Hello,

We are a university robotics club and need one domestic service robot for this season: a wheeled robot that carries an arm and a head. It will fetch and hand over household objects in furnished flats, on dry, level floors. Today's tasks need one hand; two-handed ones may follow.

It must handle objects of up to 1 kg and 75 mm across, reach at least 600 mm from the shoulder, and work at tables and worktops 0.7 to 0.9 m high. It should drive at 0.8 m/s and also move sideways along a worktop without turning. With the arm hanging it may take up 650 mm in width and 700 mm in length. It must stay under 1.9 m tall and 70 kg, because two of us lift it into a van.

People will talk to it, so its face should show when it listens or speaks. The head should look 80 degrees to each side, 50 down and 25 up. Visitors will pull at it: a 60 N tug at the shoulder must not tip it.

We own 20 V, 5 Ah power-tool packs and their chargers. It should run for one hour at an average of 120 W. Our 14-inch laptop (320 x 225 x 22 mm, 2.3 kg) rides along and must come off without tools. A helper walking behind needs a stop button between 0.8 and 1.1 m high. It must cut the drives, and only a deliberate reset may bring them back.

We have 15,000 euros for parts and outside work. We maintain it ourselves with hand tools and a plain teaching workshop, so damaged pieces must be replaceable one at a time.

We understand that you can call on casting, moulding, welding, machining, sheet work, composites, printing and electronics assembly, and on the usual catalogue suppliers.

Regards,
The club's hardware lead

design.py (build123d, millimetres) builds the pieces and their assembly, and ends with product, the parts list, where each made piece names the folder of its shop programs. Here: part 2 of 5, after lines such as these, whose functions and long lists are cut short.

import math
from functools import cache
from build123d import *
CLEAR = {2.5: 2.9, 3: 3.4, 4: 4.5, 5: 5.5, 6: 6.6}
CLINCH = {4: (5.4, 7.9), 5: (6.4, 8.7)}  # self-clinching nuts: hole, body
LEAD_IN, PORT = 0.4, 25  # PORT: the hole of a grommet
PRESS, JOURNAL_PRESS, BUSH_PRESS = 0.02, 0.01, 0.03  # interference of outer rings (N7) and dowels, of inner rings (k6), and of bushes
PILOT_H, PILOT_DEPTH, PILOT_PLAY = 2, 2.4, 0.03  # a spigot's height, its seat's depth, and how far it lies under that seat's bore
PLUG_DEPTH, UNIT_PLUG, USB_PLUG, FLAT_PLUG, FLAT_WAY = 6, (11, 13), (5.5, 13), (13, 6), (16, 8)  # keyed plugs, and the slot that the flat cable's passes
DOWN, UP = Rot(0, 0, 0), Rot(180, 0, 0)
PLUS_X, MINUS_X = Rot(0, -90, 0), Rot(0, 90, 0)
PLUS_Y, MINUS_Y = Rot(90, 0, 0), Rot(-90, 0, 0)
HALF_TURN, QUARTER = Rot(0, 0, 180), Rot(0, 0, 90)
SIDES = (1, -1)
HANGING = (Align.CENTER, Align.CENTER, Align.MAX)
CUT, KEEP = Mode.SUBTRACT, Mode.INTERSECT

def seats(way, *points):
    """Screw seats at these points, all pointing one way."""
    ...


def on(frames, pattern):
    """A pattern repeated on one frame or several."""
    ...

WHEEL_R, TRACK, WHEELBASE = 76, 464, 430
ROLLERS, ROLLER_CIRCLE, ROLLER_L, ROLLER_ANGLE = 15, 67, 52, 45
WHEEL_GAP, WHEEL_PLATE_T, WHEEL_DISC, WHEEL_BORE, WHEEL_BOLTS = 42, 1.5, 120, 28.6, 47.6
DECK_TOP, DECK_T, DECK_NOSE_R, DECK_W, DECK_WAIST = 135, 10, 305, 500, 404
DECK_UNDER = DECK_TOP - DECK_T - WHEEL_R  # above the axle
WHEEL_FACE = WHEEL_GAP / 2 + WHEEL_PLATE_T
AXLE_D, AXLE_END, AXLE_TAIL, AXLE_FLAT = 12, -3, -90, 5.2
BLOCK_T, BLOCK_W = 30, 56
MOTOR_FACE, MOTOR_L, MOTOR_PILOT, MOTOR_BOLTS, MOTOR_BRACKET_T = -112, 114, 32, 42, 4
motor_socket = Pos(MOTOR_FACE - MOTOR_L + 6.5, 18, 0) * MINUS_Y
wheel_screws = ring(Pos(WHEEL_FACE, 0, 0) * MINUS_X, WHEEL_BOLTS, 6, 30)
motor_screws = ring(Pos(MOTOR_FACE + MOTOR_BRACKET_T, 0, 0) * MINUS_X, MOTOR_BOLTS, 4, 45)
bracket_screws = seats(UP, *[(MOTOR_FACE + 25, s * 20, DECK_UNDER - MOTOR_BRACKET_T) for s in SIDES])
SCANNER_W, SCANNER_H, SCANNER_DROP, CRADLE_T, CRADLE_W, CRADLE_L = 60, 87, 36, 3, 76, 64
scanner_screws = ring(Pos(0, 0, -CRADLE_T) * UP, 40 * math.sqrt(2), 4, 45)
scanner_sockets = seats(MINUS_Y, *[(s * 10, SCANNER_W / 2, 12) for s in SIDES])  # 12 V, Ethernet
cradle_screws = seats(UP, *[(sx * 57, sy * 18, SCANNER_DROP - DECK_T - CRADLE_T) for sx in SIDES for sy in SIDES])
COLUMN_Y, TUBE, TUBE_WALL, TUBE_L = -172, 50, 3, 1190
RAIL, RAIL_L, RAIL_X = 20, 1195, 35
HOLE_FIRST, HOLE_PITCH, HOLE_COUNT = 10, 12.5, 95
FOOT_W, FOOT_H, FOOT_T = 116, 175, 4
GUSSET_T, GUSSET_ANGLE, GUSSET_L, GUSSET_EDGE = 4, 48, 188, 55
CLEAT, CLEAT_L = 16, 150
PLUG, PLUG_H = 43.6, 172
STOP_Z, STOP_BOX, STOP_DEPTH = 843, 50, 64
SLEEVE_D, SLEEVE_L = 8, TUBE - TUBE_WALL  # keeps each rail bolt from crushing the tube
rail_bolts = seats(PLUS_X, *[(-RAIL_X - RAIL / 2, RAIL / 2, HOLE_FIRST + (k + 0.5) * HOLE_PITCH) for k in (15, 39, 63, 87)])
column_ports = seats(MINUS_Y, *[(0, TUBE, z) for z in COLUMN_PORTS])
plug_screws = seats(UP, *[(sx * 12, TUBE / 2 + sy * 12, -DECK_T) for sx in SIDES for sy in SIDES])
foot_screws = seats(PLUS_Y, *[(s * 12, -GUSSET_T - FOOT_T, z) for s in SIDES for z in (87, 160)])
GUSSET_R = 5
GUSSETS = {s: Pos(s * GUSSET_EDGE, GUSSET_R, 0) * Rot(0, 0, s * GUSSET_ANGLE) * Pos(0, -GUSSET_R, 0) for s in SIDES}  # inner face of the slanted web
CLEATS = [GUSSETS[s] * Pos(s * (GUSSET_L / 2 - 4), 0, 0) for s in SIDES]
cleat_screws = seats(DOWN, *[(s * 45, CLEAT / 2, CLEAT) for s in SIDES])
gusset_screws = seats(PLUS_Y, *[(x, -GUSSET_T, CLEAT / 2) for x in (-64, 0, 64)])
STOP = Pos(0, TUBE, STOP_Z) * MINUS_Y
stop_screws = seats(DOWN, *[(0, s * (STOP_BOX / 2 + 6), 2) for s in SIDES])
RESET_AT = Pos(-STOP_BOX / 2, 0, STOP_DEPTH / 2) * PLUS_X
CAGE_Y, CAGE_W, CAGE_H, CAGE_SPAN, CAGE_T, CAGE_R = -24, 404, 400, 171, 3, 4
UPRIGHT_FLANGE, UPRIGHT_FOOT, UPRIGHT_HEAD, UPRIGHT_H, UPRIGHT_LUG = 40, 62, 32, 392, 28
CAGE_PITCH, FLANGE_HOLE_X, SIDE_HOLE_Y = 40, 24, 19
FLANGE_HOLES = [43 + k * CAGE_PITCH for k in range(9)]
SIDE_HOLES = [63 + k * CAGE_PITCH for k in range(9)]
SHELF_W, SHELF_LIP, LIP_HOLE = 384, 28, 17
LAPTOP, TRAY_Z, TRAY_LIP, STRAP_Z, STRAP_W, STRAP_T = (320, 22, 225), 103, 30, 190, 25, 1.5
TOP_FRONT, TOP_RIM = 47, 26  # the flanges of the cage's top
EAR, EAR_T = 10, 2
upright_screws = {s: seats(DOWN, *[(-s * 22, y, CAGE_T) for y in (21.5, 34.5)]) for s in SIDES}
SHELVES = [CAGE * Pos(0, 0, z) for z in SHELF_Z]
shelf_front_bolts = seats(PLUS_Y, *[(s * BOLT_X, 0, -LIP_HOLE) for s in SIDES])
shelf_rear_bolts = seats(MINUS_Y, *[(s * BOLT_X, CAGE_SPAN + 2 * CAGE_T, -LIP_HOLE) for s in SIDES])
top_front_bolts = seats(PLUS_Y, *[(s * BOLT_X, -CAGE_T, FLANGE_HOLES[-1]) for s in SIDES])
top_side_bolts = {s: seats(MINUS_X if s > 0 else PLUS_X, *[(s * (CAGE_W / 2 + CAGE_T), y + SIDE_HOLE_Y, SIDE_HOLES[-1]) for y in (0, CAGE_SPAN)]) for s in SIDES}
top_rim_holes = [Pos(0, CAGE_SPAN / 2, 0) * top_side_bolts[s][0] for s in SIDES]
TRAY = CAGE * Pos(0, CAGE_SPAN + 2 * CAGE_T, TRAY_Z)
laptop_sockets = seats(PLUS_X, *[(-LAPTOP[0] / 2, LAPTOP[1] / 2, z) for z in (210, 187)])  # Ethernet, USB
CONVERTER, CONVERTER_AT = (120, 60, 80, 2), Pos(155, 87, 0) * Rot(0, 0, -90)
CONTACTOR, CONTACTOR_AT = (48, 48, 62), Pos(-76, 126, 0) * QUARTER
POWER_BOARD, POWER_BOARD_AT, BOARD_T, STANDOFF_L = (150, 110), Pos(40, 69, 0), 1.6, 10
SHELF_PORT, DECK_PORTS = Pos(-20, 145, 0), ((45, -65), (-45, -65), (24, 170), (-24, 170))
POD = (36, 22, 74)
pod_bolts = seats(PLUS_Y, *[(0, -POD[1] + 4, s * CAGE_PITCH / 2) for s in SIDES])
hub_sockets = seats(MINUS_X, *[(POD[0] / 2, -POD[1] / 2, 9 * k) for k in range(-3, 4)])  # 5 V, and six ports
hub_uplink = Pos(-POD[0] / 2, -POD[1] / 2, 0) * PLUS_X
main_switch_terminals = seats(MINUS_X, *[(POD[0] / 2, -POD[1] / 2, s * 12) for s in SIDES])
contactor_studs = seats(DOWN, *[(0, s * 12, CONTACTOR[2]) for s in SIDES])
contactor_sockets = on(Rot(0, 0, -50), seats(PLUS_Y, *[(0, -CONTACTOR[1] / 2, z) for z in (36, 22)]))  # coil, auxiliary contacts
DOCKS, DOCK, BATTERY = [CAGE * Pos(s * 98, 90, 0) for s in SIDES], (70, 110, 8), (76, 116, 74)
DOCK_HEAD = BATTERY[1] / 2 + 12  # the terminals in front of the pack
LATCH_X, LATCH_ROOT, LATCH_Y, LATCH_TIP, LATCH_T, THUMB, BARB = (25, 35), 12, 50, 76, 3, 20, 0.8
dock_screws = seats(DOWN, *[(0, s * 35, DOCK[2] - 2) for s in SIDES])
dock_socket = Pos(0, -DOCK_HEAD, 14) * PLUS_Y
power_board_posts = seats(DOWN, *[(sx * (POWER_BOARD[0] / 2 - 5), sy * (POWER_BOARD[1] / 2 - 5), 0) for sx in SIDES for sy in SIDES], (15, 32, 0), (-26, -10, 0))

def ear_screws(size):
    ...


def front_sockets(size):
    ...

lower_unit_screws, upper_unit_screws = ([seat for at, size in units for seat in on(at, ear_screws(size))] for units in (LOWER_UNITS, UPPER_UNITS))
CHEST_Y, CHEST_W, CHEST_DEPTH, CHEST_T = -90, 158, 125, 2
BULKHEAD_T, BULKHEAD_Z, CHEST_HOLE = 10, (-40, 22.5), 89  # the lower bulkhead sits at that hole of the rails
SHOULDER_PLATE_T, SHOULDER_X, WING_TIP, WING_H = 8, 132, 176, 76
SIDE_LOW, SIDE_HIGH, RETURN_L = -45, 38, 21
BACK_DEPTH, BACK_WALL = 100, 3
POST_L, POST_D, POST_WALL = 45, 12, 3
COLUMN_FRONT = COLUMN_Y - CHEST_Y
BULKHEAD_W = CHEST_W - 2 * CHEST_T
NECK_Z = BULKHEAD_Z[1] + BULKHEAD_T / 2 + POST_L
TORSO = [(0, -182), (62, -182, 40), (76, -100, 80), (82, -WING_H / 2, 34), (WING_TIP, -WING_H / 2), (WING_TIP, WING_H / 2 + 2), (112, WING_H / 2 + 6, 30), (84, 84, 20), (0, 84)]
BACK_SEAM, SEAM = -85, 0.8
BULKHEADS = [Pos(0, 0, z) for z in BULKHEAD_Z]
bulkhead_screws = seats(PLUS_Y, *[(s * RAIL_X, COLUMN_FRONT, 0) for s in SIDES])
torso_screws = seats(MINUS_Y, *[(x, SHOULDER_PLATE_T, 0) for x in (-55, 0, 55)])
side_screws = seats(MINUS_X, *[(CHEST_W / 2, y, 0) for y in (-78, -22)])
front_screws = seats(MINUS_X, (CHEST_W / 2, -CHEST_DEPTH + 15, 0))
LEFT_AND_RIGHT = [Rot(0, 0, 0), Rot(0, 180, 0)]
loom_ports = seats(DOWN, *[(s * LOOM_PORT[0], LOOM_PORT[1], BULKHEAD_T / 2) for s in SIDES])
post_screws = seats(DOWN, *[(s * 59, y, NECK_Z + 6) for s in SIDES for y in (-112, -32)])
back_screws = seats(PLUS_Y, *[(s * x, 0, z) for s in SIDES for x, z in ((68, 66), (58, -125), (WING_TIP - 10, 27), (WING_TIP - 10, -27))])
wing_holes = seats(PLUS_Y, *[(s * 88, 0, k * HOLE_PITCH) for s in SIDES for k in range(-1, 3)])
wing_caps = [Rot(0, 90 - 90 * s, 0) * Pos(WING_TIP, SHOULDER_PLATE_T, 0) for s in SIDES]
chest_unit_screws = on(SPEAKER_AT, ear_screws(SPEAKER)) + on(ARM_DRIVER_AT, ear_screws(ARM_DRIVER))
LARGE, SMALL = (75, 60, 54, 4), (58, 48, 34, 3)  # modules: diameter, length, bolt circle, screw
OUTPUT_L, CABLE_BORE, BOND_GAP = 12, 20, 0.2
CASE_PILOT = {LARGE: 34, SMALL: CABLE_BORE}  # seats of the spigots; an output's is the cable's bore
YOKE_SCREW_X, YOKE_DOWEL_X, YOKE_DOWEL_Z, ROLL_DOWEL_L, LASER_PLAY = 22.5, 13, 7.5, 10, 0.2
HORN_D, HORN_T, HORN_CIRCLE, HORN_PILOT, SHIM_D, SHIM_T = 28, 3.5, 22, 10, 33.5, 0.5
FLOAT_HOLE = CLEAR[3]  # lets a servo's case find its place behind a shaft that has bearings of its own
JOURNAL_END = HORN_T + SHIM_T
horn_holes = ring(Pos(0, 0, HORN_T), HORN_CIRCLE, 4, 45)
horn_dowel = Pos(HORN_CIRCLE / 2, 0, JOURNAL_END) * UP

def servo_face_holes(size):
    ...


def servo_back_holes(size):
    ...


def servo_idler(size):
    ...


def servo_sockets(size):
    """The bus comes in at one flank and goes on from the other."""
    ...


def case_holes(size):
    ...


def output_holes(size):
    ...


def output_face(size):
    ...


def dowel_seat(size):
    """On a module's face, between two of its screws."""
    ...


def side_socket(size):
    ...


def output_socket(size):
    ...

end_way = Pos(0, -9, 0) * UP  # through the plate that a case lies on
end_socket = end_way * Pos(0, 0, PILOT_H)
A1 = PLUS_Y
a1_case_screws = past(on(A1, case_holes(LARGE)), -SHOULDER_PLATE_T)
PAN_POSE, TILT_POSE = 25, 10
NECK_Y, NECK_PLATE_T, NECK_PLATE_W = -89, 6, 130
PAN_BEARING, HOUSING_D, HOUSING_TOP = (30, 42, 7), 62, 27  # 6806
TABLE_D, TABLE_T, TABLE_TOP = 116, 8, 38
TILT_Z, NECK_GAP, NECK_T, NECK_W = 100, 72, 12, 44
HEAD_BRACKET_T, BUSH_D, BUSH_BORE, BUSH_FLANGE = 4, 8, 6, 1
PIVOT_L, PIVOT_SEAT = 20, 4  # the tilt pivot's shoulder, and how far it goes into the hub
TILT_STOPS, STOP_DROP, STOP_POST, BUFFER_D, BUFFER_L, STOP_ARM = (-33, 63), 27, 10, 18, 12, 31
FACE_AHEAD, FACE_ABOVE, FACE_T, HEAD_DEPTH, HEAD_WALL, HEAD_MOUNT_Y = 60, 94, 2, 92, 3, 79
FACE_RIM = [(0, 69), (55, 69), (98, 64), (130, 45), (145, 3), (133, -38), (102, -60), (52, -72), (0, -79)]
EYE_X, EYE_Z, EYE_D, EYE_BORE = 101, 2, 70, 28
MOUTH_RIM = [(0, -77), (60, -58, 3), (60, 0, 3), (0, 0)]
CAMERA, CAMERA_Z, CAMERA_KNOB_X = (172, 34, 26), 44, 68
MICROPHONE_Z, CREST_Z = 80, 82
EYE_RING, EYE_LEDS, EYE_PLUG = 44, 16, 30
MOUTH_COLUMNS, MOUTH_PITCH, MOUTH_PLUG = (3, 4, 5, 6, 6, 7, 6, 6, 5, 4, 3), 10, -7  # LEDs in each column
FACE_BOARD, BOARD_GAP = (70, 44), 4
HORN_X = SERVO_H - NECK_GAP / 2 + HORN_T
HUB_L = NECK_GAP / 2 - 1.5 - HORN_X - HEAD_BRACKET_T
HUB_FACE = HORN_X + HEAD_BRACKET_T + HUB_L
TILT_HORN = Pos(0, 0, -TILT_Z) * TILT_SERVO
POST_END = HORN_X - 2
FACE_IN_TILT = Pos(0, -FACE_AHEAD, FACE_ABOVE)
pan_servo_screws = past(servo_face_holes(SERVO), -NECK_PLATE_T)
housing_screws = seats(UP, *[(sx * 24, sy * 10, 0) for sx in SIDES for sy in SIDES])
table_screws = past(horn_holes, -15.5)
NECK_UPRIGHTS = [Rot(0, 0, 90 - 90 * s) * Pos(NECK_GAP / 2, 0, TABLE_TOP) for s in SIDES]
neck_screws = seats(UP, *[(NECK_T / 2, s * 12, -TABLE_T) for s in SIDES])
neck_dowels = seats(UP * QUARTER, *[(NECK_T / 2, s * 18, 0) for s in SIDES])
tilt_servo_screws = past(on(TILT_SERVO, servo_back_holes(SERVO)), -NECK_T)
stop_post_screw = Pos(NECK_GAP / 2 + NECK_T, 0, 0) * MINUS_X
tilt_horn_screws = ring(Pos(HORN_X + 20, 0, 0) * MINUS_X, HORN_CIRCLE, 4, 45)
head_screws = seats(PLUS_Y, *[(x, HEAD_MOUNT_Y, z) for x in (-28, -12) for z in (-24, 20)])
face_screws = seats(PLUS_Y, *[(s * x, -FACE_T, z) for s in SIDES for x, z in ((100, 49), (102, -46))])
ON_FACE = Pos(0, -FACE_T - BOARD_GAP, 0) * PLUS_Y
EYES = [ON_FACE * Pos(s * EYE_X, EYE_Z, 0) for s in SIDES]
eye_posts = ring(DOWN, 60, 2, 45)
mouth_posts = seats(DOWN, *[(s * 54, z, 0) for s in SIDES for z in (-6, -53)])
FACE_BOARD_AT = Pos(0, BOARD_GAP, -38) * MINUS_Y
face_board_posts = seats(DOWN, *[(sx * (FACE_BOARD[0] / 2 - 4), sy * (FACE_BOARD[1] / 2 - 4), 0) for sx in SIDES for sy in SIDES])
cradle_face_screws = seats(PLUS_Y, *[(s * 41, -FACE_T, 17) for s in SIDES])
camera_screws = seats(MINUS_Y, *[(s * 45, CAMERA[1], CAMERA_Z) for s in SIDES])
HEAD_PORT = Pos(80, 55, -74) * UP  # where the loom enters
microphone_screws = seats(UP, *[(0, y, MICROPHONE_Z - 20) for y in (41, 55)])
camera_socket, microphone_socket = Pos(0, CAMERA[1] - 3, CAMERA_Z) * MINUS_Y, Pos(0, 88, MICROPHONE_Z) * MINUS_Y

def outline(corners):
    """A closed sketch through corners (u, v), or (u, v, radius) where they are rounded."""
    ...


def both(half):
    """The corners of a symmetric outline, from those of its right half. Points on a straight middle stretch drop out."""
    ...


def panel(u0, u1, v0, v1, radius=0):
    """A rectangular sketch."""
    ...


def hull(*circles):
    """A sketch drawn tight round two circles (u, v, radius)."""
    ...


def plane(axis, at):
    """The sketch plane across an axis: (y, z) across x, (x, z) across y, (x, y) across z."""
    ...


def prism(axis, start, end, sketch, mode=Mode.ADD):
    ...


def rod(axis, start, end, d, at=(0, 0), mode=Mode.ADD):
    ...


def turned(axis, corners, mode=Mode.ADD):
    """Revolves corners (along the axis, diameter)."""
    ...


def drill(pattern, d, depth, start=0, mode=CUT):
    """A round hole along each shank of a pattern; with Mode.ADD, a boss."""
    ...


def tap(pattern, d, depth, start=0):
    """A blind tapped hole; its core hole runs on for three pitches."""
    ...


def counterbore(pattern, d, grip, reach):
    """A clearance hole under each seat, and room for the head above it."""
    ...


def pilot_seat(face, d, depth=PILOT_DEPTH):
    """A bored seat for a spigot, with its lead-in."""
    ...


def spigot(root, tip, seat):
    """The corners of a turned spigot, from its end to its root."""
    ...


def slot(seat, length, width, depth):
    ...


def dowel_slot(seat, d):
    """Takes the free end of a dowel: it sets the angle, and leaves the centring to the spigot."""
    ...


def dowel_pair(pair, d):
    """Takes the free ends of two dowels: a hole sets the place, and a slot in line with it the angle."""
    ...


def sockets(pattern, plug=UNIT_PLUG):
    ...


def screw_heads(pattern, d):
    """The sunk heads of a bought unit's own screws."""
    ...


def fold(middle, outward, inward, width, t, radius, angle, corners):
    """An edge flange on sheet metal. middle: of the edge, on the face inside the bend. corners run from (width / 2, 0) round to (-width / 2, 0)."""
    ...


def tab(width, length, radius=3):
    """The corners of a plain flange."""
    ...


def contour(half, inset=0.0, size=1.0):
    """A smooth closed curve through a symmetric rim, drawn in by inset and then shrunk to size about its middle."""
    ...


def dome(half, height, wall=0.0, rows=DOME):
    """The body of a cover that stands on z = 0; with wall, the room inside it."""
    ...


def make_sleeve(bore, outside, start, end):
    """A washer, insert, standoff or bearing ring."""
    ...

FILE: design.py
@cache
def make_motor_bracket():
    t, radius = MOTOR_BRACKET_T, 5
    with BuildPart() as p:
        prism("x", MOTOR_FACE, MOTOR_FACE + t, outline(both([(BLOCK_W / 2, -28, 16), (BLOCK_W / 2, DECK_UNDER - t - radius)])))
        fold((MOTOR_FACE + t, 0, DECK_UNDER - t - radius), (0, 0, 1), (1, 0, 0), BLOCK_W, t, radius, 90, tab(BLOCK_W, 24))
        rod("x", MOTOR_FACE, MOTOR_FACE + t, MOTOR_PILOT + 0.3, mode=CUT)
        drill(motor_screws, CLEAR[4], t)
        drill(bracket_screws, CLEAR[5], t)
    return p.part


@cache
def make_gearmotor():
    face, gearbox, motor = MOTOR_FACE, MOTOR_FACE - 46, MOTOR_FACE - 102
    with BuildPart() as p:
        turned("x", [(face + 3, AXLE_D + 0.06), (face + 3, MOTOR_PILOT), (face, MOTOR_PILOT), (face, 52), (gearbox, 52), (gearbox, 45), (motor, 45), (motor, 36), (face - MOTOR_L, 36, 2), (face - MOTOR_L, 0),
                     (face - 16.05, 0), (face - 16.05, 20.1), (face - 9.95, 20.1), (face - 9.95, AXLE_D + 0.06)])
        drill(motor_screws, 4, 10, MOTOR_BRACKET_T)
        sockets([motor_socket], (8, 13))
    return p.part


@cache
def make_gearmotor_shaft():
    end = AXLE_TAIL - 2
    with BuildPart() as p:
        turned("x", [(end, 0), (end, AXLE_D - 1), (end - 0.5, AXLE_D), (MOTOR_FACE - 10, AXLE_D), (MOTOR_FACE - 10, 20), (MOTOR_FACE - 16, 20), (MOTOR_FACE - 16, 0)])
        prism("z", -AXLE_D, -AXLE_FLAT, panel(end - 13, end, -AXLE_D, AXLE_D), CUT)
    return p.part


def rollers(hand):
    """The rollers of one wheel, each along its own x."""
    return [Rot(360 * k / ROLLERS, 0, 0) * Pos(0, 0, -ROLLER_CIRCLE) * Rot(0, 0, hand * ROLLER_ANGLE) for k in range(ROLLERS)]


ROLLER_TAB = ROLLER_L / 2 + 0.3


@cache
def make_wheel_plate(hand):
    with BuildPart() as lug:
        prism("x", ROLLER_TAB, ROLLER_TAB + WHEEL_PLATE_T, hull((0, 0, 5.4), (0, 12, 7.5)))
        rod("x", ROLLER_TAB, ROLLER_TAB + WHEEL_PLATE_T, 4, mode=CUT)
    with BuildPart() as p:
        turned("x", [(WHEEL_GAP / 2, WHEEL_BORE), (WHEEL_GAP / 2, WHEEL_DISC), (WHEEL_FACE, WHEEL_DISC), (WHEEL_FACE, WHEEL_BORE)])
        add([at * lug.part for at in rollers(hand)])
        drill(wheel_screws, 5.3, WHEEL_PLATE_T)
    return p.part


@cache
def make_wheel_spacer():
    with BuildPart() as p:
        turned("x", [(-WHEEL_GAP / 2, WHEEL_BORE), (-WHEEL_GAP / 2, 62), (WHEEL_GAP / 2, 62), (WHEEL_GAP / 2, WHEEL_BORE)])
        drill(wheel_screws, 5.3, 2 * WHEEL_FACE)
    return p.part


@cache
def make_roller():
    """Barrel-shaped, so that the wheel's outline is a circle."""
    half, waist = ROLLER_L / 2, WHEEL_R - ROLLER_CIRCLE
    end = math.sqrt(WHEEL_R**2 - (half * math.sin(math.radians(ROLLER_ANGLE))) ** 2) - ROLLER_CIRCLE
    with BuildPart() as p:
        with BuildSketch():
            with BuildLine():
                ThreePointArc((-half, end), (0, waist), (half, end))
                Polyline((half, end), (half, 2.05), (-half, 2.05), (-half, end))
            make_face()
        revolve(axis=Axis.X)
    return p.part


@cache
def make_roller_axle():
    seat = ROLLER_TAB + WHEEL_PLATE_T
    with BuildPart() as p:
        turned("x", [(-seat - 2.5, 0), (-seat - 2.5, 6.5), (-seat, 6.5), (-seat, 4), (seat, 4), (seat, 6.5), (seat + 2.5, 6.5), (seat + 2.5, 0)])
    return p.part


@cache
def make_scanner_cradle():
    t, radius, rise = CRADLE_T, 3, SCANNER_DROP - DECK_T
    floor = CRADLE_W / 2 - t - radius
    with BuildPart() as p:
        prism("z", -t, 0, panel(-floor, floor, -CRADLE_L / 2, CRADLE_L / 2))
        for s in SIDES:
            wall = rise - t - 2 * radius
            fold((s * floor, 0, 0), (s, 0, 0), (0, 0, 1), CRADLE_L, t, radius, 90, [(CRADLE_L / 2, wall), (-CRADLE_L / 2, wall)])
            fold((s * CRADLE_W / 2, 0, radius + wall), (0, 0, 1), (s, 0, 0), CRADLE_L, t, radius, 90, tab(CRADLE_L, 24))
        drill(scanner_screws, CLEAR[3], t)
        drill(cradle_screws, CLEAR[4], t)
    return p.part


@cache
def make_scanner():
    half = SCANNER_W / 2
    with BuildPart() as p:
        prism("z", 0, 42, panel(-half, half, -half, half, 5))
        turned("z", [(42, 0), (42, 54), (46, 48), (70, 52), (70, 0)])
        drill(scanner_screws, 3, 8, CRADLE_T)
        sockets(scanner_sockets)
    return p.part


@cache
def make_scanner_cap():
    half = SCANNER_W / 2
    with BuildPart() as p:
        prism("z", 70, 79, panel(-half, half, -half, half, 14))
        chamfer(p.edges().group_by(Axis.Z)[0], 3)
    return p.part


@cache
def make_scanner_lid():
    half = SCANNER_W / 2 - 1
    with BuildPart() as p:
        prism("z", 79, SCANNER_H, panel(-half, half, -half, half, 13))
        fillet(p.edges().group_by(Axis.Z)[-1], 5)
    return p.part


# ---------------------------------------------------------------- Column


@cache
def make_column_tube():
    with BuildPart() as p:
        prism("z", 0, TUBE_L, panel(-TUBE / 2, TUBE / 2, 0, TUBE))
        prism("z", 0, TUBE_L, panel(TUBE_WALL - TUBE / 2, TUBE / 2 - TUBE_WALL, TUBE_WALL, TUBE - TUBE_WALL), CUT)
        drill(rail_bolts, CLEAR[5], TUBE, RAIL)
        drill(rail_bolts, SLEEVE_D + 0.5, TUBE_WALL, RAIL)
        drill(foot_screws, CLEAR[6], TUBE_WALL, FOOT_T + GUSSET_T)
        drill(on(STOP, stop_screws), 3, TUBE_WALL, 2)
        drill([STOP], 10, TUBE_WALL)
        drill(column_ports, PORT, TUBE_WALL)
    return p.part


@cache
def make_hole_rail():
    with BuildPart() as p:
        prism("z", 0, RAIL_L, panel(-RAIL / 2, RAIL / 2, 0, RAIL))
        drill(seats(PLUS_Y, *[(0, 0, HOLE_FIRST + k * HOLE_PITCH) for k in range(HOLE_COUNT)]), CLEAR[5], RAIL)
        drill(rail_bolts, CLEAR[5], RAIL, RAIL_X)
    return p.part


@cache
def make_foot_plug():
    with BuildPart() as p:
        prism("z", 0, PLUG_H, panel(-PLUG / 2, PLUG / 2, TUBE_WALL, TUBE_WALL + PLUG))
        prism("x", -PLUG / 2, PLUG / 2, outline([(TUBE_WALL, 0), (TUBE_WALL + PLUG, 0), (TUBE_WALL + PLUG, PLUG_H - 2), (TUBE_WALL + PLUG - 2, PLUG_H), (TUBE_WALL + 2, PLUG_H), (TUBE_WALL, PLUG_H - 2)]), KEEP)
        tap(plug_screws, 6, 17, DECK_T)
        tap(foot_screws, 6, 16, FOOT_T + GUSSET_T + TUBE_WALL)
    return p.part


@cache
def make_foot_plate():
    with BuildPart() as p:
        prism("y", -GUSSET_T - FOOT_T, -GUSSET_T, outline(both([(FOOT_W / 2, 0), (FOOT_W / 2, FOOT_H, 3)])))
        drill(foot_screws, CLEAR[6], FOOT_T)
    return p.part


@cache
def make_left_gusset():
    t, half = GUSSET_T, FOOT_H / 2
    windows = ([(15, 17, 4), (46, 17, 4), (63, 38, 4), (88, 95, 4), (15, 139, 4)], [(79, 17, 4), (170, 17, 4), (170, 43, 6), (100, 87, 4), (73, 33, 4)])
    with BuildPart() as p:
        prism("y", -t, 0, panel(1, GUSSET_EDGE, 0, FOOT_H))
        fold((GUSSET_EDGE, 0, half), (1, 0, 0), (0, 1, 0), FOOT_H, t, GUSSET_R, GUSSET_ANGLE, [(half, 14, 6), (34 - half, GUSSET_L + 26), (-half, GUSSET_L + 26)])
        web = Plane(GUSSETS[1] * PLUS_Y)
        extrude(web * outline([(GUSSET_L, -1), (GUSSET_L + 40, -1), (GUSSET_L + 40, 60), (GUSSET_L - 14, 70), (GUSSET_L, 46)]), amount=t, dir=web.z_dir, mode=CUT)
        for window in windows:
            extrude(web * outline(window), amount=t, dir=web.z_dir, mode=CUT)
        drill(foot_screws, CLEAR[6], t, FOOT_T)
        drill(on(CLEATS[0], gusset_screws), CLEAR[4], t)
    return p.part


@cache
def make_right_gusset():
    with BuildPart() as p:
        mirror(make_left_gusset(), Plane.YZ)
    return p.part


@cache
def make_cleat():
    with BuildPart() as p:
        prism("x", -CLEAT_L / 2, CLEAT_L / 2, panel(0, CLEAT, 0, CLEAT))
        drill(cleat_screws, CLEAR[5], CLEAT)
        drill(gusset_screws, 4, CLEAT, GUSSET_T)
    return p.part


@cache
def make_stop_box():
    half = STOP_BOX / 2
    with BuildPart() as p:
        prism("z", 0, STOP_DEPTH, panel(-half, half, -half, half, 5))
        prism("z", 0, 2, panel(-10, 10, -half - 12, half + 12, 4))
        rod("z", STOP_DEPTH - 20, STOP_DEPTH, 22, mode=CUT)
        drill([RESET_AT], 16, 3, -3, Mode.ADD)
        drill([RESET_AT], 12, 2, -5, Mode.ADD)
        drill([UP], 9, PLUG_DEPTH)
        drill(stop_screws, CLEAR[3], 2)
    return p.part


@cache
def make_stop_button():
    with BuildPart() as p:
        turned("z", [(STOP_DEPTH - 20, 0), (STOP_DEPTH - 20, 22), (STOP_DEPTH + 12, 22), (STOP_DEPTH + 12, 40), (STOP_DEPTH + 26, 40, 11), (STOP_DEPTH + 28, 0)])
    return p.part


# ---------------------------------------------------------------- Cage

BEND = CAGE_T + CAGE_R


@cache
def make_left_upright():
    t, low, foot = CAGE_T, 14, UPRIGHT_LUG
    with BuildPart() as p:
        prism("x", -t, 0, outline([(BEND, low), (low, low), (low, BEND), (UPRIGHT_FOOT, BEND), (UPRIGHT_FOOT, 25), (UPRIGHT_HEAD, UPRIGHT_H, 3), (BEND, UPRIGHT_H)]))
        fold((-t, BEND, (low + UPRIGHT_H) / 2), (0, -1, 0), (-1, 0, 0), UPRIGHT_H - low, t, CAGE_R, 90, tab(UPRIGHT_H - low, UPRIGHT_FLANGE - BEND))
        fold((-t, low + foot / 2, BEND), (0, 0, -1), (-1, 0, 0), foot, t, CAGE_R, 90, tab(foot, 24))
        front, side = seats(PLUS_Y, *[(-FLANGE_HOLE_X, 0, z) for z in FLANGE_HOLES]), seats(MINUS_X, *[(0, SIDE_HOLE_Y, z) for z in SIDE_HOLES])
        drill(front + side + upright_screws[1], CLEAR[5], t)
        drill([front[-1], side[-1]], CLINCH[5][0], t)
    return p.part


@cache
def make_right_upright():
    with BuildPart() as p:
        mirror(make_left_upright(), Plane.YZ)
    return p.part


@cache
def make_cage_top():
    t, half, front, rear, relief = CAGE_T, CAGE_W / 2 - CAGE_R, CAGE_R, CAGE_SPAN + UPRIGHT_HEAD + 2, 4
    width, depth, under = 2 * (half - relief), rear - front - 2 * relief, CAGE_H - t
    with BuildPart() as p:
        prism("z", under, CAGE_H, panel(-half, half, front + relief, rear - relief))
        prism("z", under, CAGE_H, panel(-width / 2, width / 2, front, rear))
        for s, y, flange in ((-1, front, TOP_FRONT), (1, rear, TOP_RIM)):
            fold((0, y, under), (0, s, 0), (0, 0, -1), width, t, CAGE_R, 90, tab(width, flange - BEND))
            fold((s * half, (front + rear) / 2, under), (s, 0, 0), (0, 0, -1), depth, t, CAGE_R, 90, tab(depth, TOP_RIM - BEND))
        drill(top_front_bolts + top_side_bolts[1] + top_side_bolts[-1], CLEAR[5], t)
        drill(seats(PLUS_Y, *[(k * 50, -t, FLANGE_HOLES[-1] + 2) for k in range(-3, 4)]) + top_rim_holes, 8, t)
    return p.part


def shelf(unit_screws):
    """A tray with two lips that bolt to the uprights"""
    t, front, rear = CAGE_T, CAGE_T + BEND, CAGE_SPAN - BEND
    prism("z", -t, 0, panel(-SHELF_W / 2, SHELF_W / 2, front, rear))
    for s, y in ((-1, front), (1, rear)):
        fold((0, y, -t), (0, s, 0), (0, 0, -1), SHELF_W, t, CAGE_R, 90, tab(SHELF_W, SHELF_LIP - BEND))
    drill(shelf_front_bolts + shelf_rear_bolts, CLINCH[5][0], 4 * t)
    drill(unit_screws, CLINCH[4][0], t, EAR_T)
    drill([SHELF_PORT], PORT, t)


@cache
def make_lower_shelf():
    with BuildPart() as p:
        shelf(lower_unit_screws)
        drill(on(POWER_BOARD_AT, power_board_posts), 4.2, CAGE_T)
    return p.part


@cache
def make_upper_shelf():
    with BuildPart() as p:
        shelf(upper_unit_screws)
    return p.part


@cache
def make_laptop_tray():
    """The laptop stands in a channel, whose lip keeps it upright while the strap is open."""
    t, half, strap = CAGE_T, LAPTOP[0] / 2, STRAP_Z - TRAY_Z
    width, floor = 2 * half - 20, LAPTOP[1] + 1 - 2 * CAGE_R
    with BuildPart() as p:
        prism("y", -t, 0, outline(both([(half - 10, CAGE_R), (half - 10, 10), (SHELF_W / 2, 10, 4), (SHELF_W / 2, 200, 20)])))
        fold((0, 0, CAGE_R), (0, 0, -1), (0, 1, 0), width, t, CAGE_R, 90, [(width / 2, floor), (-width / 2, floor)])
        fold((0, CAGE_R + floor, 0), (0, 1, 0), (0, 0, 1), width, t, CAGE_R, 90, tab(width, TRAY_LIP - CAGE_R, 8))
        for s in SIDES:
            prism("y", -t, 0, panel(s * half, s * (half + 4), strap - STRAP_W / 2 - 1, strap + STRAP_W / 2 + 1), CUT)
        with Locations(TRAY.inverse()):
            drill(on(SHELVES, shelf_rear_bolts), CLEAR[5], t)
    return p.part


@cache
def make_laptop():
    width, thick, height = LAPTOP
    with BuildPart() as p:
        prism("x", -width / 2, width / 2, panel(0, thick, 0, height, 5))
        prism("y", thick - 7, thick - 6.4, panel(-width / 2, width / 2, height - 6, height), CUT)
        sockets(laptop_sockets)
    return p.part


@cache
def make_strap():
    half, z = LAPTOP[0] / 2, STRAP_Z - TRAY_Z
    with BuildPart() as p:
        prism("z", z - STRAP_W / 2, z + STRAP_W / 2, panel(-half - STRAP_T, half + STRAP_T, -CAGE_T - STRAP_T, LAPTOP[1] + STRAP_T, STRAP_T))
        prism("z", z - STRAP_W / 2, z + STRAP_W / 2, panel(-half, half, -CAGE_T, LAPTOP[1]), CUT)
    return p.part


@cache
def make_unit(size, fins=0, pattern=front_sockets):
    """A boxed unit with two mounting ears, cooling fins on top, and a row of sockets."""
    length, width, height, _ = size
    with BuildPart() as p:
        prism("z", 0, height, panel(-length / 2, length / 2, -width / 2, width / 2, 3))
        prism("z", 0, EAR_T, panel(-length / 2 - EAR, length / 2 + EAR, -12, 12, 3))
        drill(ear_screws(size), CLEAR[4], EAR_T)
        if fins:
            with Locations((0, 0, height)), GridLocations(1, width / (fins + 1), 1, fins):
                Box(length, width / (fins + 1) / 2, 6, align=HANGING, mode=CUT)
        sockets(pattern(size))
    return p.part


@cache
def make_converter():
    """A finned case between two screwed end plates."""
    length, width, height, _ = CONVERTER
    with BuildPart() as p:
        add(make_unit(CONVERTER, 6))
        with Locations(Rot(0, 0, 0), HALF_TURN):
            screw_heads(seats(MINUS_X, *[(length / 2, s * (width / 2 - 9), z) for s in SIDES for z in (10, height - 16)]), 3)
    return p.part


@cache
def make_contactor():
    length, _, height = CONTACTOR
    with BuildPart() as p:
        turned("z", [(0, 0), (0, length), (height - 12, length, 4), (height - 12, 0)])
        prism("z", 0, EAR_T, panel(-length / 2 - EAR, length / 2 + EAR, -12, 12, 3))
        drill(contactor_studs, 8, 12, mode=Mode.ADD)
        sockets(contactor_sockets, (8, 8))
        drill(ear_screws(CONTACTOR), CLEAR[4], EAR_T)
    return p.part


@cache
def make_pod(knob):
    """The USB hub and the main switch on the right front upright."""
    width, depth, height = POD
    with BuildPart() as p:
        prism("y", -depth, 0, panel(-width / 2, width / 2, -height / 2, height / 2, 4))
        counterbore(pod_bolts, 5, depth, 5)
        drill(pod_bolts, 10, 5, -5)
        if knob:
            rod("y", -depth - 4, -depth, 26)
            prism("y", -depth - 14, -depth - 4, panel(-3, 3, -12, 12, 2))
            sockets(main_switch_terminals)
        else:
            sockets([*hub_sockets, hub_uplink], USB_PLUG)
    return p.part


def dock_rail(play=0.0):
    top = DOCK[2]
    return outline(both([(18 + play, top - 1), (18 + play, top + 3 - play), (24 + play, top + 3 - play), (24 + play, top + 6 + play)]))


@cache
def make_dock():
    """The latch runs on behind the pack: a thumb presses its end down, and the pack slides out to be charged"""
    width, length, height = DOCK
    under, stop = height - LATCH_T, -BATTERY[1] / 2 - 0.2
    with BuildPart() as p:
        prism("z", 0, height, panel(-width / 2, width / 2, -DOCK_HEAD, length / 2, 5))
        prism("y", stop, length / 2 - 10, dock_rail())
        prism("z", height, 24, panel(-24, 24, -DOCK_HEAD, stop, 2))
        sockets([dock_socket])
        counterbore(dock_screws, 4, height, 10)
        prism("z", 0, height, panel(LATCH_X[0] - 1, width / 2, LATCH_ROOT, length / 2), CUT)
        prism("z", under, height, panel(*LATCH_X, LATCH_ROOT, LATCH_TIP - 3))
        prism("z", under, height, panel(LATCH_X[0], LATCH_X[0] + THUMB, LATCH_TIP - THUMB + 4, LATCH_TIP, 3))
        prism("x", LATCH_X[0], LATCH_X[1] - 3, outline([(LATCH_Y, height), (LATCH_Y + 5, height), (LATCH_Y + 1, height + BARB), (LATCH_Y, height + BARB)]))
    return p.part


@cache
def make_battery():
    width, length, height = BATTERY
    with BuildPart() as p:
        prism("z", DOCK[2], DOCK[2] + height, panel(-width / 2, width / 2, -length / 2, length / 2, 8))
        fillet(p.edges().group_by(Axis.Z)[-1], 6)
        prism("y", -length / 2, DOCK[1] / 2 - 10, dock_rail(0.12), CUT)
        prism("z", DOCK[2], DOCK[2] + BARB + 0.4, panel(LATCH_X[0] - 0.5, LATCH_X[1] - 2.5, LATCH_Y - 0.1, LATCH_Y + 5.5), CUT)
    return p.part


@cache
def make_plain_board(size, posts):
    """A rectangular circuit board with a screw hole at each post."""
    with BuildPart() as p:
        prism("z", 0, BOARD_T, panel(-size[0] / 2, size[0] / 2, -size[1] / 2, size[1] / 2, 3))
        drill(list(posts), 3.2, BOARD_T, -BOARD_T)
    return p.part


def make_power_board():
    return make_plain_board(POWER_BOARD, tuple(power_board_posts))


# ---------------------------------------------------------------- Chest


@cache
def make_bulkhead():
    """Bolts behind the hole rails, and carries the shoulder plate, the chest's skin and the neck posts"""
    half, front, rails, tube = BULKHEAD_W / 2, 7 - CHEST_DEPTH, COLUMN_FRONT + RAIL, COLUMN_FRONT + TUBE + 0.4
    inner, outer = TUBE / 2 + 0.4, RAIL_X + RAIL / 2 + 0.4
    with BuildPart() as p:
        prism("z", -BULKHEAD_T / 2, BULKHEAD_T / 2, outline(both([(inner, tube), (inner, rails), (outer, rails), (outer, front, 2), (half, front, 2), (half, 0)])))
        tap(bulkhead_screws, 5, 12, RAIL)
        tap(torso_screws, 5, 14, SHOULDER_PLATE_T)
        tap(on(LEFT_AND_RIGHT, side_screws + front_screws), 4, 10, CHEST_T)
        drill(post_screws, 5, 100)
        drill(loom_ports, PORT, BULKHEAD_T)
    return p.part


def flange(face, size, pilot, depth, dowel_depth):
    """Centres a module by its spigot, and clocks it by a pressed dowel."""
    pilot_seat(face, pilot, depth)
    drill([face * dowel_seat(size)], size[3] - PRESS, dowel_depth)


def case_flange(face, t):
    """Takes a large module's case, and lets the plug through to its end."""
    flange(face, LARGE, CASE_PILOT[LARGE], PILOT_DEPTH, t)
    slot(face * end_way * Pos(0, 0, t), *FLAT_WAY, t)


def torso_outline(inset=0.0):
    """The outline of the shoulders and the lobe under them, drawn in by inset."""
    with BuildSketch() as sketch:
        add(outline(both(TORSO)))
        if inset:
            offset(amount=-inset, kind=Kind.INTERSECTION)
    return sketch.sketch


@cache
def make_shoulder_plate():
    t = SHOULDER_PLATE_T
    with BuildPart() as p:
        prism("y", 0, t, torso_outline(BACK_WALL + 0.4))
        for s in SIDES:  # a seat for an arm at each side
            case_flange(Pos(s * SHOULDER_X, 0, 0) * A1, t)
            drill(on(Pos(s * SHOULDER_X, 0, 0), a1_case_screws), CLEAR[4], t)
            prism("y", 0, t, panel(s * 22, s * 50, -84, -56, 5), CUT)
            prism("y", 0, t, panel(s * 14, s * 34, -160, -128, 4), CUT)
        prism("y", 0, t, panel(-24, 24, -26, 8, 8), CUT)  # way for the leads from the column
        drill(on(BULKHEADS, torso_screws), CLEAR[5], t)
        drill(back_screws, CLEAR[4], t)
        drill(wing_holes, CLEAR[5], t)
        drill(chest_unit_screws, 4, t, EAR_T)
    return p.part


def back_crown(inset=0.0):
    """The back cover from above: deep in the middle, shallow at the tips of the shoulders."""
    return outline(both([(WING_TIP + 20, -1), (WING_TIP + 20, 42 - 1.2 * inset), (78, BACK_DEPTH - inset, 120), (0, BACK_DEPTH - inset)]))


@cache
def make_back_cover():
    with BuildPart() as room:
        prism("y", -1, BACK_DEPTH, torso_outline(BACK_WALL))
        prism("z", -200, 100, back_crown(BACK_WALL), KEEP)
        drill(back_screws, 12, BACK_DEPTH, SHOULDER_PLATE_T)
    with BuildPart() as core:
        prism("y", -1, BACK_DEPTH, torso_outline(SEAM))
        prism("z", -200, 100, back_crown(SEAM), KEEP)
    with BuildPart() as seam:
        prism("z", BACK_SEAM, BACK_SEAM + SEAM, panel(-WING_TIP, WING_TIP, -1, BACK_DEPTH + 1))
        add(core.part, mode=CUT)
    with BuildPart() as p:
        prism("y", 0, BACK_DEPTH + 1, torso_outline())
        prism("z", -200, 100, back_crown(), KEEP)
        add(room.part, mode=CUT)
        add(seam.part, mode=CUT)
        for cap in wing_caps:
            add(cap * make_wing_cap(0.4), mode=CUT)
        with Locations(*[(0, 22 + 20 * column, -126 - 7 * row) for column in range(3) for row in range(5)]):  # vents
            Box(2 * WING_TIP, 14, 3.5, mode=CUT)
        drill(back_screws, 5, 12, SHOULDER_PLATE_T)
    return p.part


@cache
def make_wing_cap(play=0.0):
    half = WING_H / 2 - BACK_WALL - 1 + play
    with BuildPart() as p:
        prism("x", -BACK_WALL, 0, panel(-3, 38 + 2 * play, -half, half, 3))
    return p.part


@cache
def make_chest_side():
    with BuildPart() as p:
        prism("x", BULKHEAD_W / 2, CHEST_W / 2, panel(RETURN_L + 0.5 - CHEST_DEPTH, 0, SIDE_LOW, SIDE_HIGH, 1))
        prism("x", BULKHEAD_W / 2, CHEST_W / 2, hull((-14, -20, 2.5), (-14, 8, 2.5)), CUT)
        drill(on(BULKHEADS, side_screws), CLEAR[4], CHEST_T)
    return p.part


@cache
def make_chest_front():
    t, radius, top, waist, low = CHEST_T, 2.5, NECK_Z - 1, 54, -68
    edge, height, back = CHEST_W / 2 - t - radius, SIDE_HIGH - SIDE_LOW, t - CHEST_DEPTH
    with BuildPart() as p:
        prism("y", -CHEST_DEPTH, back, outline(both([(waist, low), (waist, SIDE_LOW - 3, 10), (edge - 3, SIDE_LOW - 3), (edge - 3, SIDE_LOW), (edge, SIDE_LOW), (edge, SIDE_HIGH), (edge - 3, SIDE_HIGH), (edge - 3, top, 3),
                                                     (33, top, 3), (24, 38, 14), (0, 38)])))
        for s in SIDES:
            fold((s * edge, back, (SIDE_LOW + SIDE_HIGH) / 2), (s, 0, 0), (0, 1, 0), height, t, radius, 90, tab(height, RETURN_L - t - radius, 1))
        fold((0, back, low), (0, 0, -1), (0, 1, 0), 2 * waist, t, radius, 50, [(waist, 12, 8), (32, 42, 14), (-32, 42, 14), (-waist, 12, 8)])
        drill(on(BULKHEADS, on(LEFT_AND_RIGHT, front_screws)), CLEAR[4], t)
    return p.part


# ---------------------------------------------------------------- Neck


@cache
def make_neck_post():
    return make_sleeve(POST_D - 2 * POST_WALL, POST_D, -POST_L, 0)


@cache
def make_neck_plate():
    half = NECK_PLATE_W / 2
    with BuildPart() as p:
        prism("z", 0, NECK_PLATE_T, panel(-half, half, -CHEST_DEPTH - NECK_Y - 2, -NECK_Y - 22, 7))
        rod("z", 0, NECK_PLATE_T, SHIM_D + 2.5, mode=CUT)
        drill(pan_servo_screws, FLOAT_HOLE, NECK_PLATE_T)
        drill(housing_screws, CLEAR[3], NECK_PLATE_T)
        drill(on(Pos(0, -NECK_Y, -NECK_Z), post_screws), CLEAR[5], NECK_PLATE_T)
    return p.part

@cache
def make_pan_housing():
    seat, floor = PAN_BEARING[1] - PRESS, HOUSING_TOP - 2 * PAN_BEARING[2]
    with BuildPart() as p:
        turned("z", [(NECK_PLATE_T, 38), (NECK_PLATE_T, HOUSING_D), (HOUSING_TOP - 1, HOUSING_D), (HOUSING_TOP, HOUSING_D - 2), (HOUSING_TOP, seat + 2 * LEAD_IN), (HOUSING_TOP - LEAD_IN, seat), (floor, seat), (floor, 38)])
        tap(housing_screws, 3, 8, NECK_PLATE_T)
    return p.part


@cache
def make_bearing_ring(size, outer):
    """A ring of a thin bearing; the seals count with the outer one."""
    bore, outside, width = size
    low, high = (bore + 3.9, outside) if outer else (bore, bore + 3.8)
    with BuildPart() as p:
        turned("z", [(0, low + 0.6), (0.3, low), (width - 0.3, low), (width, low + 0.6), (width, high - 0.6), (width - 0.3, high), (0.3, high), (0, high - 0.6)])
    return p.part


def horn_journal(bore, start, end):
    """The corners of a shaft from its spigot in a servo's horn to the shoulder that its bearing lies against."""
    journal = bore - 0.02
    return [*spigot(start, HORN_T - PILOT_H, HORN_PILOT), (start, journal - 2 * LEAD_IN), (start + LEAD_IN, journal), (end, journal), (end, SHIM_D)]


@cache
def make_turntable():
    """Slides into its bearings with retaining compound. The servo's screws are tightened last, through it."""
    under = TABLE_TOP - TABLE_T
    with BuildPart() as p:
        turned("z", [*horn_journal(PAN_BEARING[0], JOURNAL_END, HOUSING_TOP), (under, SHIM_D), (under, TABLE_D), (TABLE_TOP - 1, TABLE_D), (TABLE_TOP, TABLE_D - 2), (TABLE_TOP, 0)])
        counterbore(table_screws, 2.5, TABLE_TOP, TABLE_TOP)
        drill([horn_dowel], 2 - PRESS, 5)
        drill(on(NECK_UPRIGHTS, neck_screws), CLEAR[4], TABLE_T)
        for upright in NECK_UPRIGHTS:
            dowel_pair(on(upright, neck_dowels), 3)
        drill(on(Rot(0, 0, -PAN_POSE), pan_servo_screws), CLEAR[5], TABLE_T, NECK_PLATE_T - TABLE_TOP)
    return p.part


@cache
def make_horn_shim():
    """Picked from 0.2 to 0.8 thick, so that the servo takes no thrust"""
    with BuildPart() as p:
        add(make_sleeve(HORN_PILOT + LASER_PLAY, SHIM_D, HORN_T, JOURNAL_END))
        drill(horn_holes, CLEAR[2.5], SHIM_T, -SHIM_T)
        drill([horn_dowel], 2.4, SHIM_T, -SHIM_T)
    return p.part


@cache
def make_neck_upright():
    """Stands on a milled foot with two dowels. One takes the bush; on the other the tilt servo finds its place behind the pivot."""
    axis = TILT_Z - TABLE_TOP
    with BuildPart() as p:
        prism("x", 0, NECK_T, hull((0, axis, 15), (0, 22, NECK_W / 2)))
        prism("x", 0, NECK_T, panel(-NECK_W / 2, NECK_W / 2, 0, 22))
        pilot_seat(Pos(0, 0, axis) * PLUS_X, BUSH_D, NECK_T)
        drill(on(NECK_UPRIGHTS[1].inverse(), tilt_servo_screws), FLOAT_HOLE, NECK_T)
        rod("x", 0, NECK_T, CLEAR[6], (0, axis - STOP_DROP), CUT)
        tap(neck_screws, 4, 10, TABLE_T)
        drill(neck_dowels, 3 - PRESS, 6)
    return p.part


@cache
def make_stop_post():
    """Carries the buffer that ends the head's tilt both ways"""
    with BuildPart() as p:
        turned("x", [(POST_END, 0), (POST_END, STOP_POST - 1), (POST_END + 0.5, STOP_POST - 0.05), (NECK_GAP / 2, STOP_POST - 0.05), (NECK_GAP / 2, 0)])
        tap([stop_post_screw], 6, 11, NECK_T)
    return p.part


def stop_arm(tilt):
    """The arm of the head bracket whose radial edge meets the buffer at this tilt."""
    side = math.copysign(1, tilt)
    edge = math.radians(tilt) + side * math.asin(BUFFER_D / 2 / STOP_DROP)
    return outline([(0, 0), *[(-r * math.sin(edge + side * a), -r * math.cos(edge + side * a), *round_off) for r, a, *round_off in ((STOP_ARM, 0, 2), (STOP_ARM, 0.3, 4), (20, 1))]])


@cache
def make_tilt_hub():
    """Its spigot centres it and the head bracket on the horn"""
    start, face = HORN_X + HEAD_BRACKET_T, Pos(HUB_FACE, 0, 0) * MINUS_X
    with BuildPart() as p:
        turned("x", [*spigot(start, HORN_X - PILOT_H, HORN_PILOT), (start, 30), (HUB_FACE - 0.5, 30), (HUB_FACE, 29), (HUB_FACE, 0)])
        counterbore(tilt_horn_screws, 2.5, HUB_L, HUB_L)
        pilot_seat(face, BUSH_BORE, PIVOT_SEAT)
        tap([face], 5, 10, PIVOT_SEAT)
    return p.part


@cache
def make_head_bracket():
    """From the tilt servo's horn up into the head"""
    t, radius, low, high = HEAD_BRACKET_T, 4, FACE_ABOVE - 33, FACE_ABOVE + 29
    edge = HEAD_MOUNT_Y - FACE_AHEAD - radius
    with BuildPart() as p:
        rod("x", HORN_X, HORN_X + t, 34)
        prism("x", HORN_X, HORN_X + t, outline([(-edge, 0), (edge, 0), (edge, high), (-4, high, 4), (-22, low, 20), (-22, 12, 20)]))
        for tilt in TILT_STOPS:
            prism("x", HORN_X, HORN_X + t, stop_arm(tilt))
        fold((HORN_X, edge, (low + high) / 2), (0, 1, 0), (-1, 0, 0), high - low, t, radius, 90, tab(high - low, 42))
        prism("x", HORN_X, HORN_X + t, panel(edge - t, edge + 1, low - t, low), CUT)  # bend relief
        drill(tilt_horn_screws, CLEAR[2.5], 30)
        rod("x", HORN_X, HORN_X + t, HORN_PILOT, mode=CUT)
        drill([TILT_HORN * horn_dowel], 2 - PRESS, t, -SHIM_T)
        drill(on(FACE_IN_TILT, head_screws), CLEAR[4], t)
    return p.part


# ---------------------------------------------------------------- Head

HEAD_ROWS = ((0, 1), (0.22, 1.025), (0.46, 1.025), (0.7, 0.97), (0.88, 0.85), (1, 0.64))
HEAD_RIM = [(0, 70), (55, 70), (99, 65), (131, 46), (147, 2), (136, -41), (105, -65), (54, -78), (0, -85)]


def crest(inset=0.0):
    """The brow that rises over the face, from the front to the back."""
    sections = []
    for y, top, half in ((2 + inset, CREST_Z, 70), (45, CREST_Z - 1, 68), (76 - inset, CREST_Z - 24, 52)):
        sections.append(plane("y", y) * outline(both([(half + 42 - 2 * inset, top - 24 - inset), (half - inset / 2, top - inset, 8)])).faces()[0].outer_wire())
    return Solid.make_loft(sections, ruled=True)


@cache
def make_head_shell():
    with BuildPart() as room:
        add(MINUS_Y * HALF_TURN * dome(HEAD_RIM, HEAD_DEPTH, HEAD_WALL, HEAD_ROWS))
        add(crest(HEAD_WALL))
        drill(face_screws, 11, HEAD_DEPTH)
        drill(head_screws, 12, HEAD_DEPTH, HEAD_BRACKET_T)
        prism("y", 35, 61, panel(-15, 15, microphone_screws[0].position.Z, CREST_Z + 5), CUT)
    with BuildPart() as p:
        add(MINUS_Y * HALF_TURN * dome(HEAD_RIM, HEAD_DEPTH, 0, HEAD_ROWS))
        add(crest())
        add(room.part, mode=CUT)
        prism("z", -100, -52, panel(-NECK_GAP / 2 - NECK_T - 8, NECK_GAP / 2 + NECK_T + 8, 22, HEAD_DEPTH + 10, 8), CUT)  # opening for the neck
        prism("y", -5, HEAD_DEPTH, panel(-10, 10, MICROPHONE_Z - 10, CREST_Z + 5), CUT)  # bed of the microphone
        drill(microphone_screws, CLEAR[3], 20)
        drill(face_screws, 5, 12, FACE_T)
        drill(head_screws, 5, 7, HEAD_BRACKET_T)
        drill([HEAD_PORT], PORT + 11, 19, -3, Mode.ADD)  # seat of the loom's grommet
        drill([HEAD_PORT], PORT, 10)
        for start in (-10, 10):
            drill([HEAD_PORT], PORT + 5, 10, start)
    return p.part


def camera_window(play=0.0):
    """A bar with a round knob near each end."""
    reach = (CAMERA[0] - CAMERA[2]) / 2
    with BuildSketch() as sketch:
        add(hull((-reach, CAMERA_Z, CAMERA[2] / 2 + 2 + play), (reach, CAMERA_Z, CAMERA[2] / 2 + 2 + play)))
        with Locations(*[(s * CAMERA_KNOB_X, CAMERA_Z) for s in SIDES]):
            Circle(18.5 + play)
    return sketch.sketch


face_standoffs = on(EYES, eye_posts) + on(ON_FACE, mouth_posts)


@cache
def make_face_plate():
    with BuildPart() as p:
        prism("y", -FACE_T, 0, Face(contour(FACE_RIM)))
        prism("y", -FACE_T, 0, camera_window(0.3), CUT)
        for s in SIDES:
            rod("y", -FACE_T, 0, EYE_BORE - 1, (s * EYE_X, EYE_Z), CUT)
            prism("y", -FACE_T, 0, panel(s * EYE_X - 6, s * EYE_X + 6, EYE_Z + EYE_PLUG - 5, EYE_Z + EYE_PLUG + 4, 2), CUT)  # plugs of the LED boards
        prism("y", -FACE_T, 0, panel(-8, 8, MOUTH_PLUG - 6.5, MOUTH_PLUG + 6.5, 2), CUT)
        drill(face_screws, CLEAR[4], FACE_T)
        drill(cradle_face_screws, CLEAR[3], FACE_T)
        drill(face_standoffs + on(FACE_BOARD_AT, face_board_posts), 4.2, FACE_T, BOARD_GAP)
    return p.part


def camera_outline(play=0.0):
    reach = (CAMERA[0] - CAMERA[2]) / 2
    return hull((-reach, CAMERA_Z, CAMERA[2] / 2 + play), (reach, CAMERA_Z, CAMERA[2] / 2 + play))


@cache
def make_camera():
    back = CAMERA[1] - 3
    with BuildPart() as p:
        prism("y", -3, back, camera_outline())
        drill(seats(PLUS_Y, (-30, -3, CAMERA_Z), (-8, -3, CAMERA_Z)), 13, 1.5)
        prism("y", -3, -1.5, panel(16, 48, CAMERA_Z - 7, CAMERA_Z + 7, 5), CUT)
        drill(camera_screws, 3, 8, 3)
        sockets([camera_socket], (10, 8))
    return p.part


@cache
def make_camera_cradle():
    with BuildPart() as p:
        prism("y", -4, CAMERA[1], camera_window())
        for seat in cradle_face_screws:
            prism("y", 0, 10, hull((seat.position.X, seat.position.Z, 5), (seat.position.X, CAMERA_Z - 10, 9)))
        prism("y", -4, CAMERA[1] - 3, camera_outline(0.3), CUT)
        drill(camera_screws, CLEAR[3], 3)
        drill([Pos(0, CAMERA[1], CAMERA_Z) * MINUS_Y], 14, 3)
        drill(cradle_face_screws, 4, 10, FACE_T)
    return p.part


@cache
def make_eye_cup():
    """Lines the hole in the middle of an eye ring."""
    bore, plate = 17, -BOARD_GAP
    with BuildPart() as p:
        turned("z", [(plate - FACE_T - 4, bore), (plate - FACE_T - 4, EYE_BORE - 1.2), (plate, EYE_BORE - 1.2), (plate, EYE_BORE + 2), (plate + 1.5, EYE_BORE + 2), (plate + 1.5, EYE_BORE - 1), (1.5, EYE_BORE - 1), (1.5, EYE_BORE - 4), (-3, bore)])
    return p.part


@cache
def make_eye_board():
    with BuildPart() as p:
        rod("z", 0, BOARD_T, EYE_D)
        rod("z", 0, BOARD_T, EYE_BORE, mode=CUT)
        drill(eye_posts, 3.2, BOARD_T, -BOARD_T)
    return p.part


@cache
def make_mouth_board():
    with BuildPart() as p:
        prism("z", 0, BOARD_T, outline(both(MOUTH_RIM)))
        drill(mouth_posts, 3.2, BOARD_T, -BOARD_T)
    return p.part


def make_face_controller():
    return make_plain_board(FACE_BOARD, tuple(face_board_posts))


@cache
def make_microphone():
    with BuildPart() as p:
        rod("y", -24, 88, 18, (0, MICROPHONE_Z))
        prism("y", 36, 60, panel(-7, 7, MICROPHONE_Z - 10, MICROPHONE_Z))
        drill(microphone_screws, 3, 9, 10)
        sockets([microphone_socket], (9, 5))
    return p.part


@cache
def make_windscreen():
    with BuildPart() as p:
        rod("y", -33, -5, 43, (0, MICROPHONE_Z))
        fillet(p.edges().filter_by(GeomType.CIRCLE), 12)
        rod("y", -24, -5, 18, (0, MICROPHONE_Z), CUT)
    return p.part


# ---------------------------------------------------------------- Arm modules and servos


@cache
def make_module_case(size):
    """Holds the motor, the strain-wave gear, the driver and the slip ring."""
    d, length, _, screw = size
    end, race = length - OUTPUT_L - 0.3, d - 16
    with BuildPart() as p:
        turned("z", [*spigot(0, -PILOT_H, CASE_PILOT[size]), (0, d - 1), (0.5, d), (end, d), (end, race + 0.06), (end - 4.97, race + 0.06), (end - 4.97, race + 6.06), (end - 10.03, race + 6.06), (end - 10.03, 0)])
        drill(case_holes(size), screw, 2.5 * screw)
        dowel_slot(dowel_seat(size), screw)
        sockets([side_socket(size), end_socket] if size == LARGE else [side_socket(size)], FLAT_PLUG)
    return p.part


@cache
def make_module_output(size):
    d, length, _, screw = size
    end, race = length - OUTPUT_L - 0.3, d - 16
    with BuildPart() as p:
        turned("z", [*spigot(length, length + PILOT_H, CABLE_BORE), (length, d - 1), (length - 0.5, d), (end + 0.3, d), (end + 0.3, race), (end - 5, race), (end - 5, race + 6), (end - 10, race + 6), (end - 10, 0)])
        drill(output_holes(size), screw, 2.5 * screw)
        dowel_slot(output_face(size) * dowel_seat(size), screw)
        sockets([output_socket(size)], FLAT_PLUG)
    return p.part


@cache
def make_servo(size):
    width, nose, tail, height = size
    half = width / 2
    with BuildPart() as p:
        prism("y", -nose, tail, panel(-half, half, -height, 0, 5))
        prism("z", -height, 0, outline(both([(half - 7, -nose), (half + 1, 8 - nose), (half + 1, tail)])), KEEP)
        turned("z", [(0, 0), (0, 10.06), (-3.97, 10.06), (-3.97, 16.06), (-7.03, 16.06), (-7.03, 0)], CUT)
        turned("z", [(0, 0), (0, 25), (-2, 25), (-2, 0)], CUT)
        drill(servo_face_holes(size) + servo_back_holes(size), 2.5, 6.5)
        drill([servo_idler(size)], 5, 10)
        sockets(servo_sockets(size), FLAT_PLUG)
    return p.part
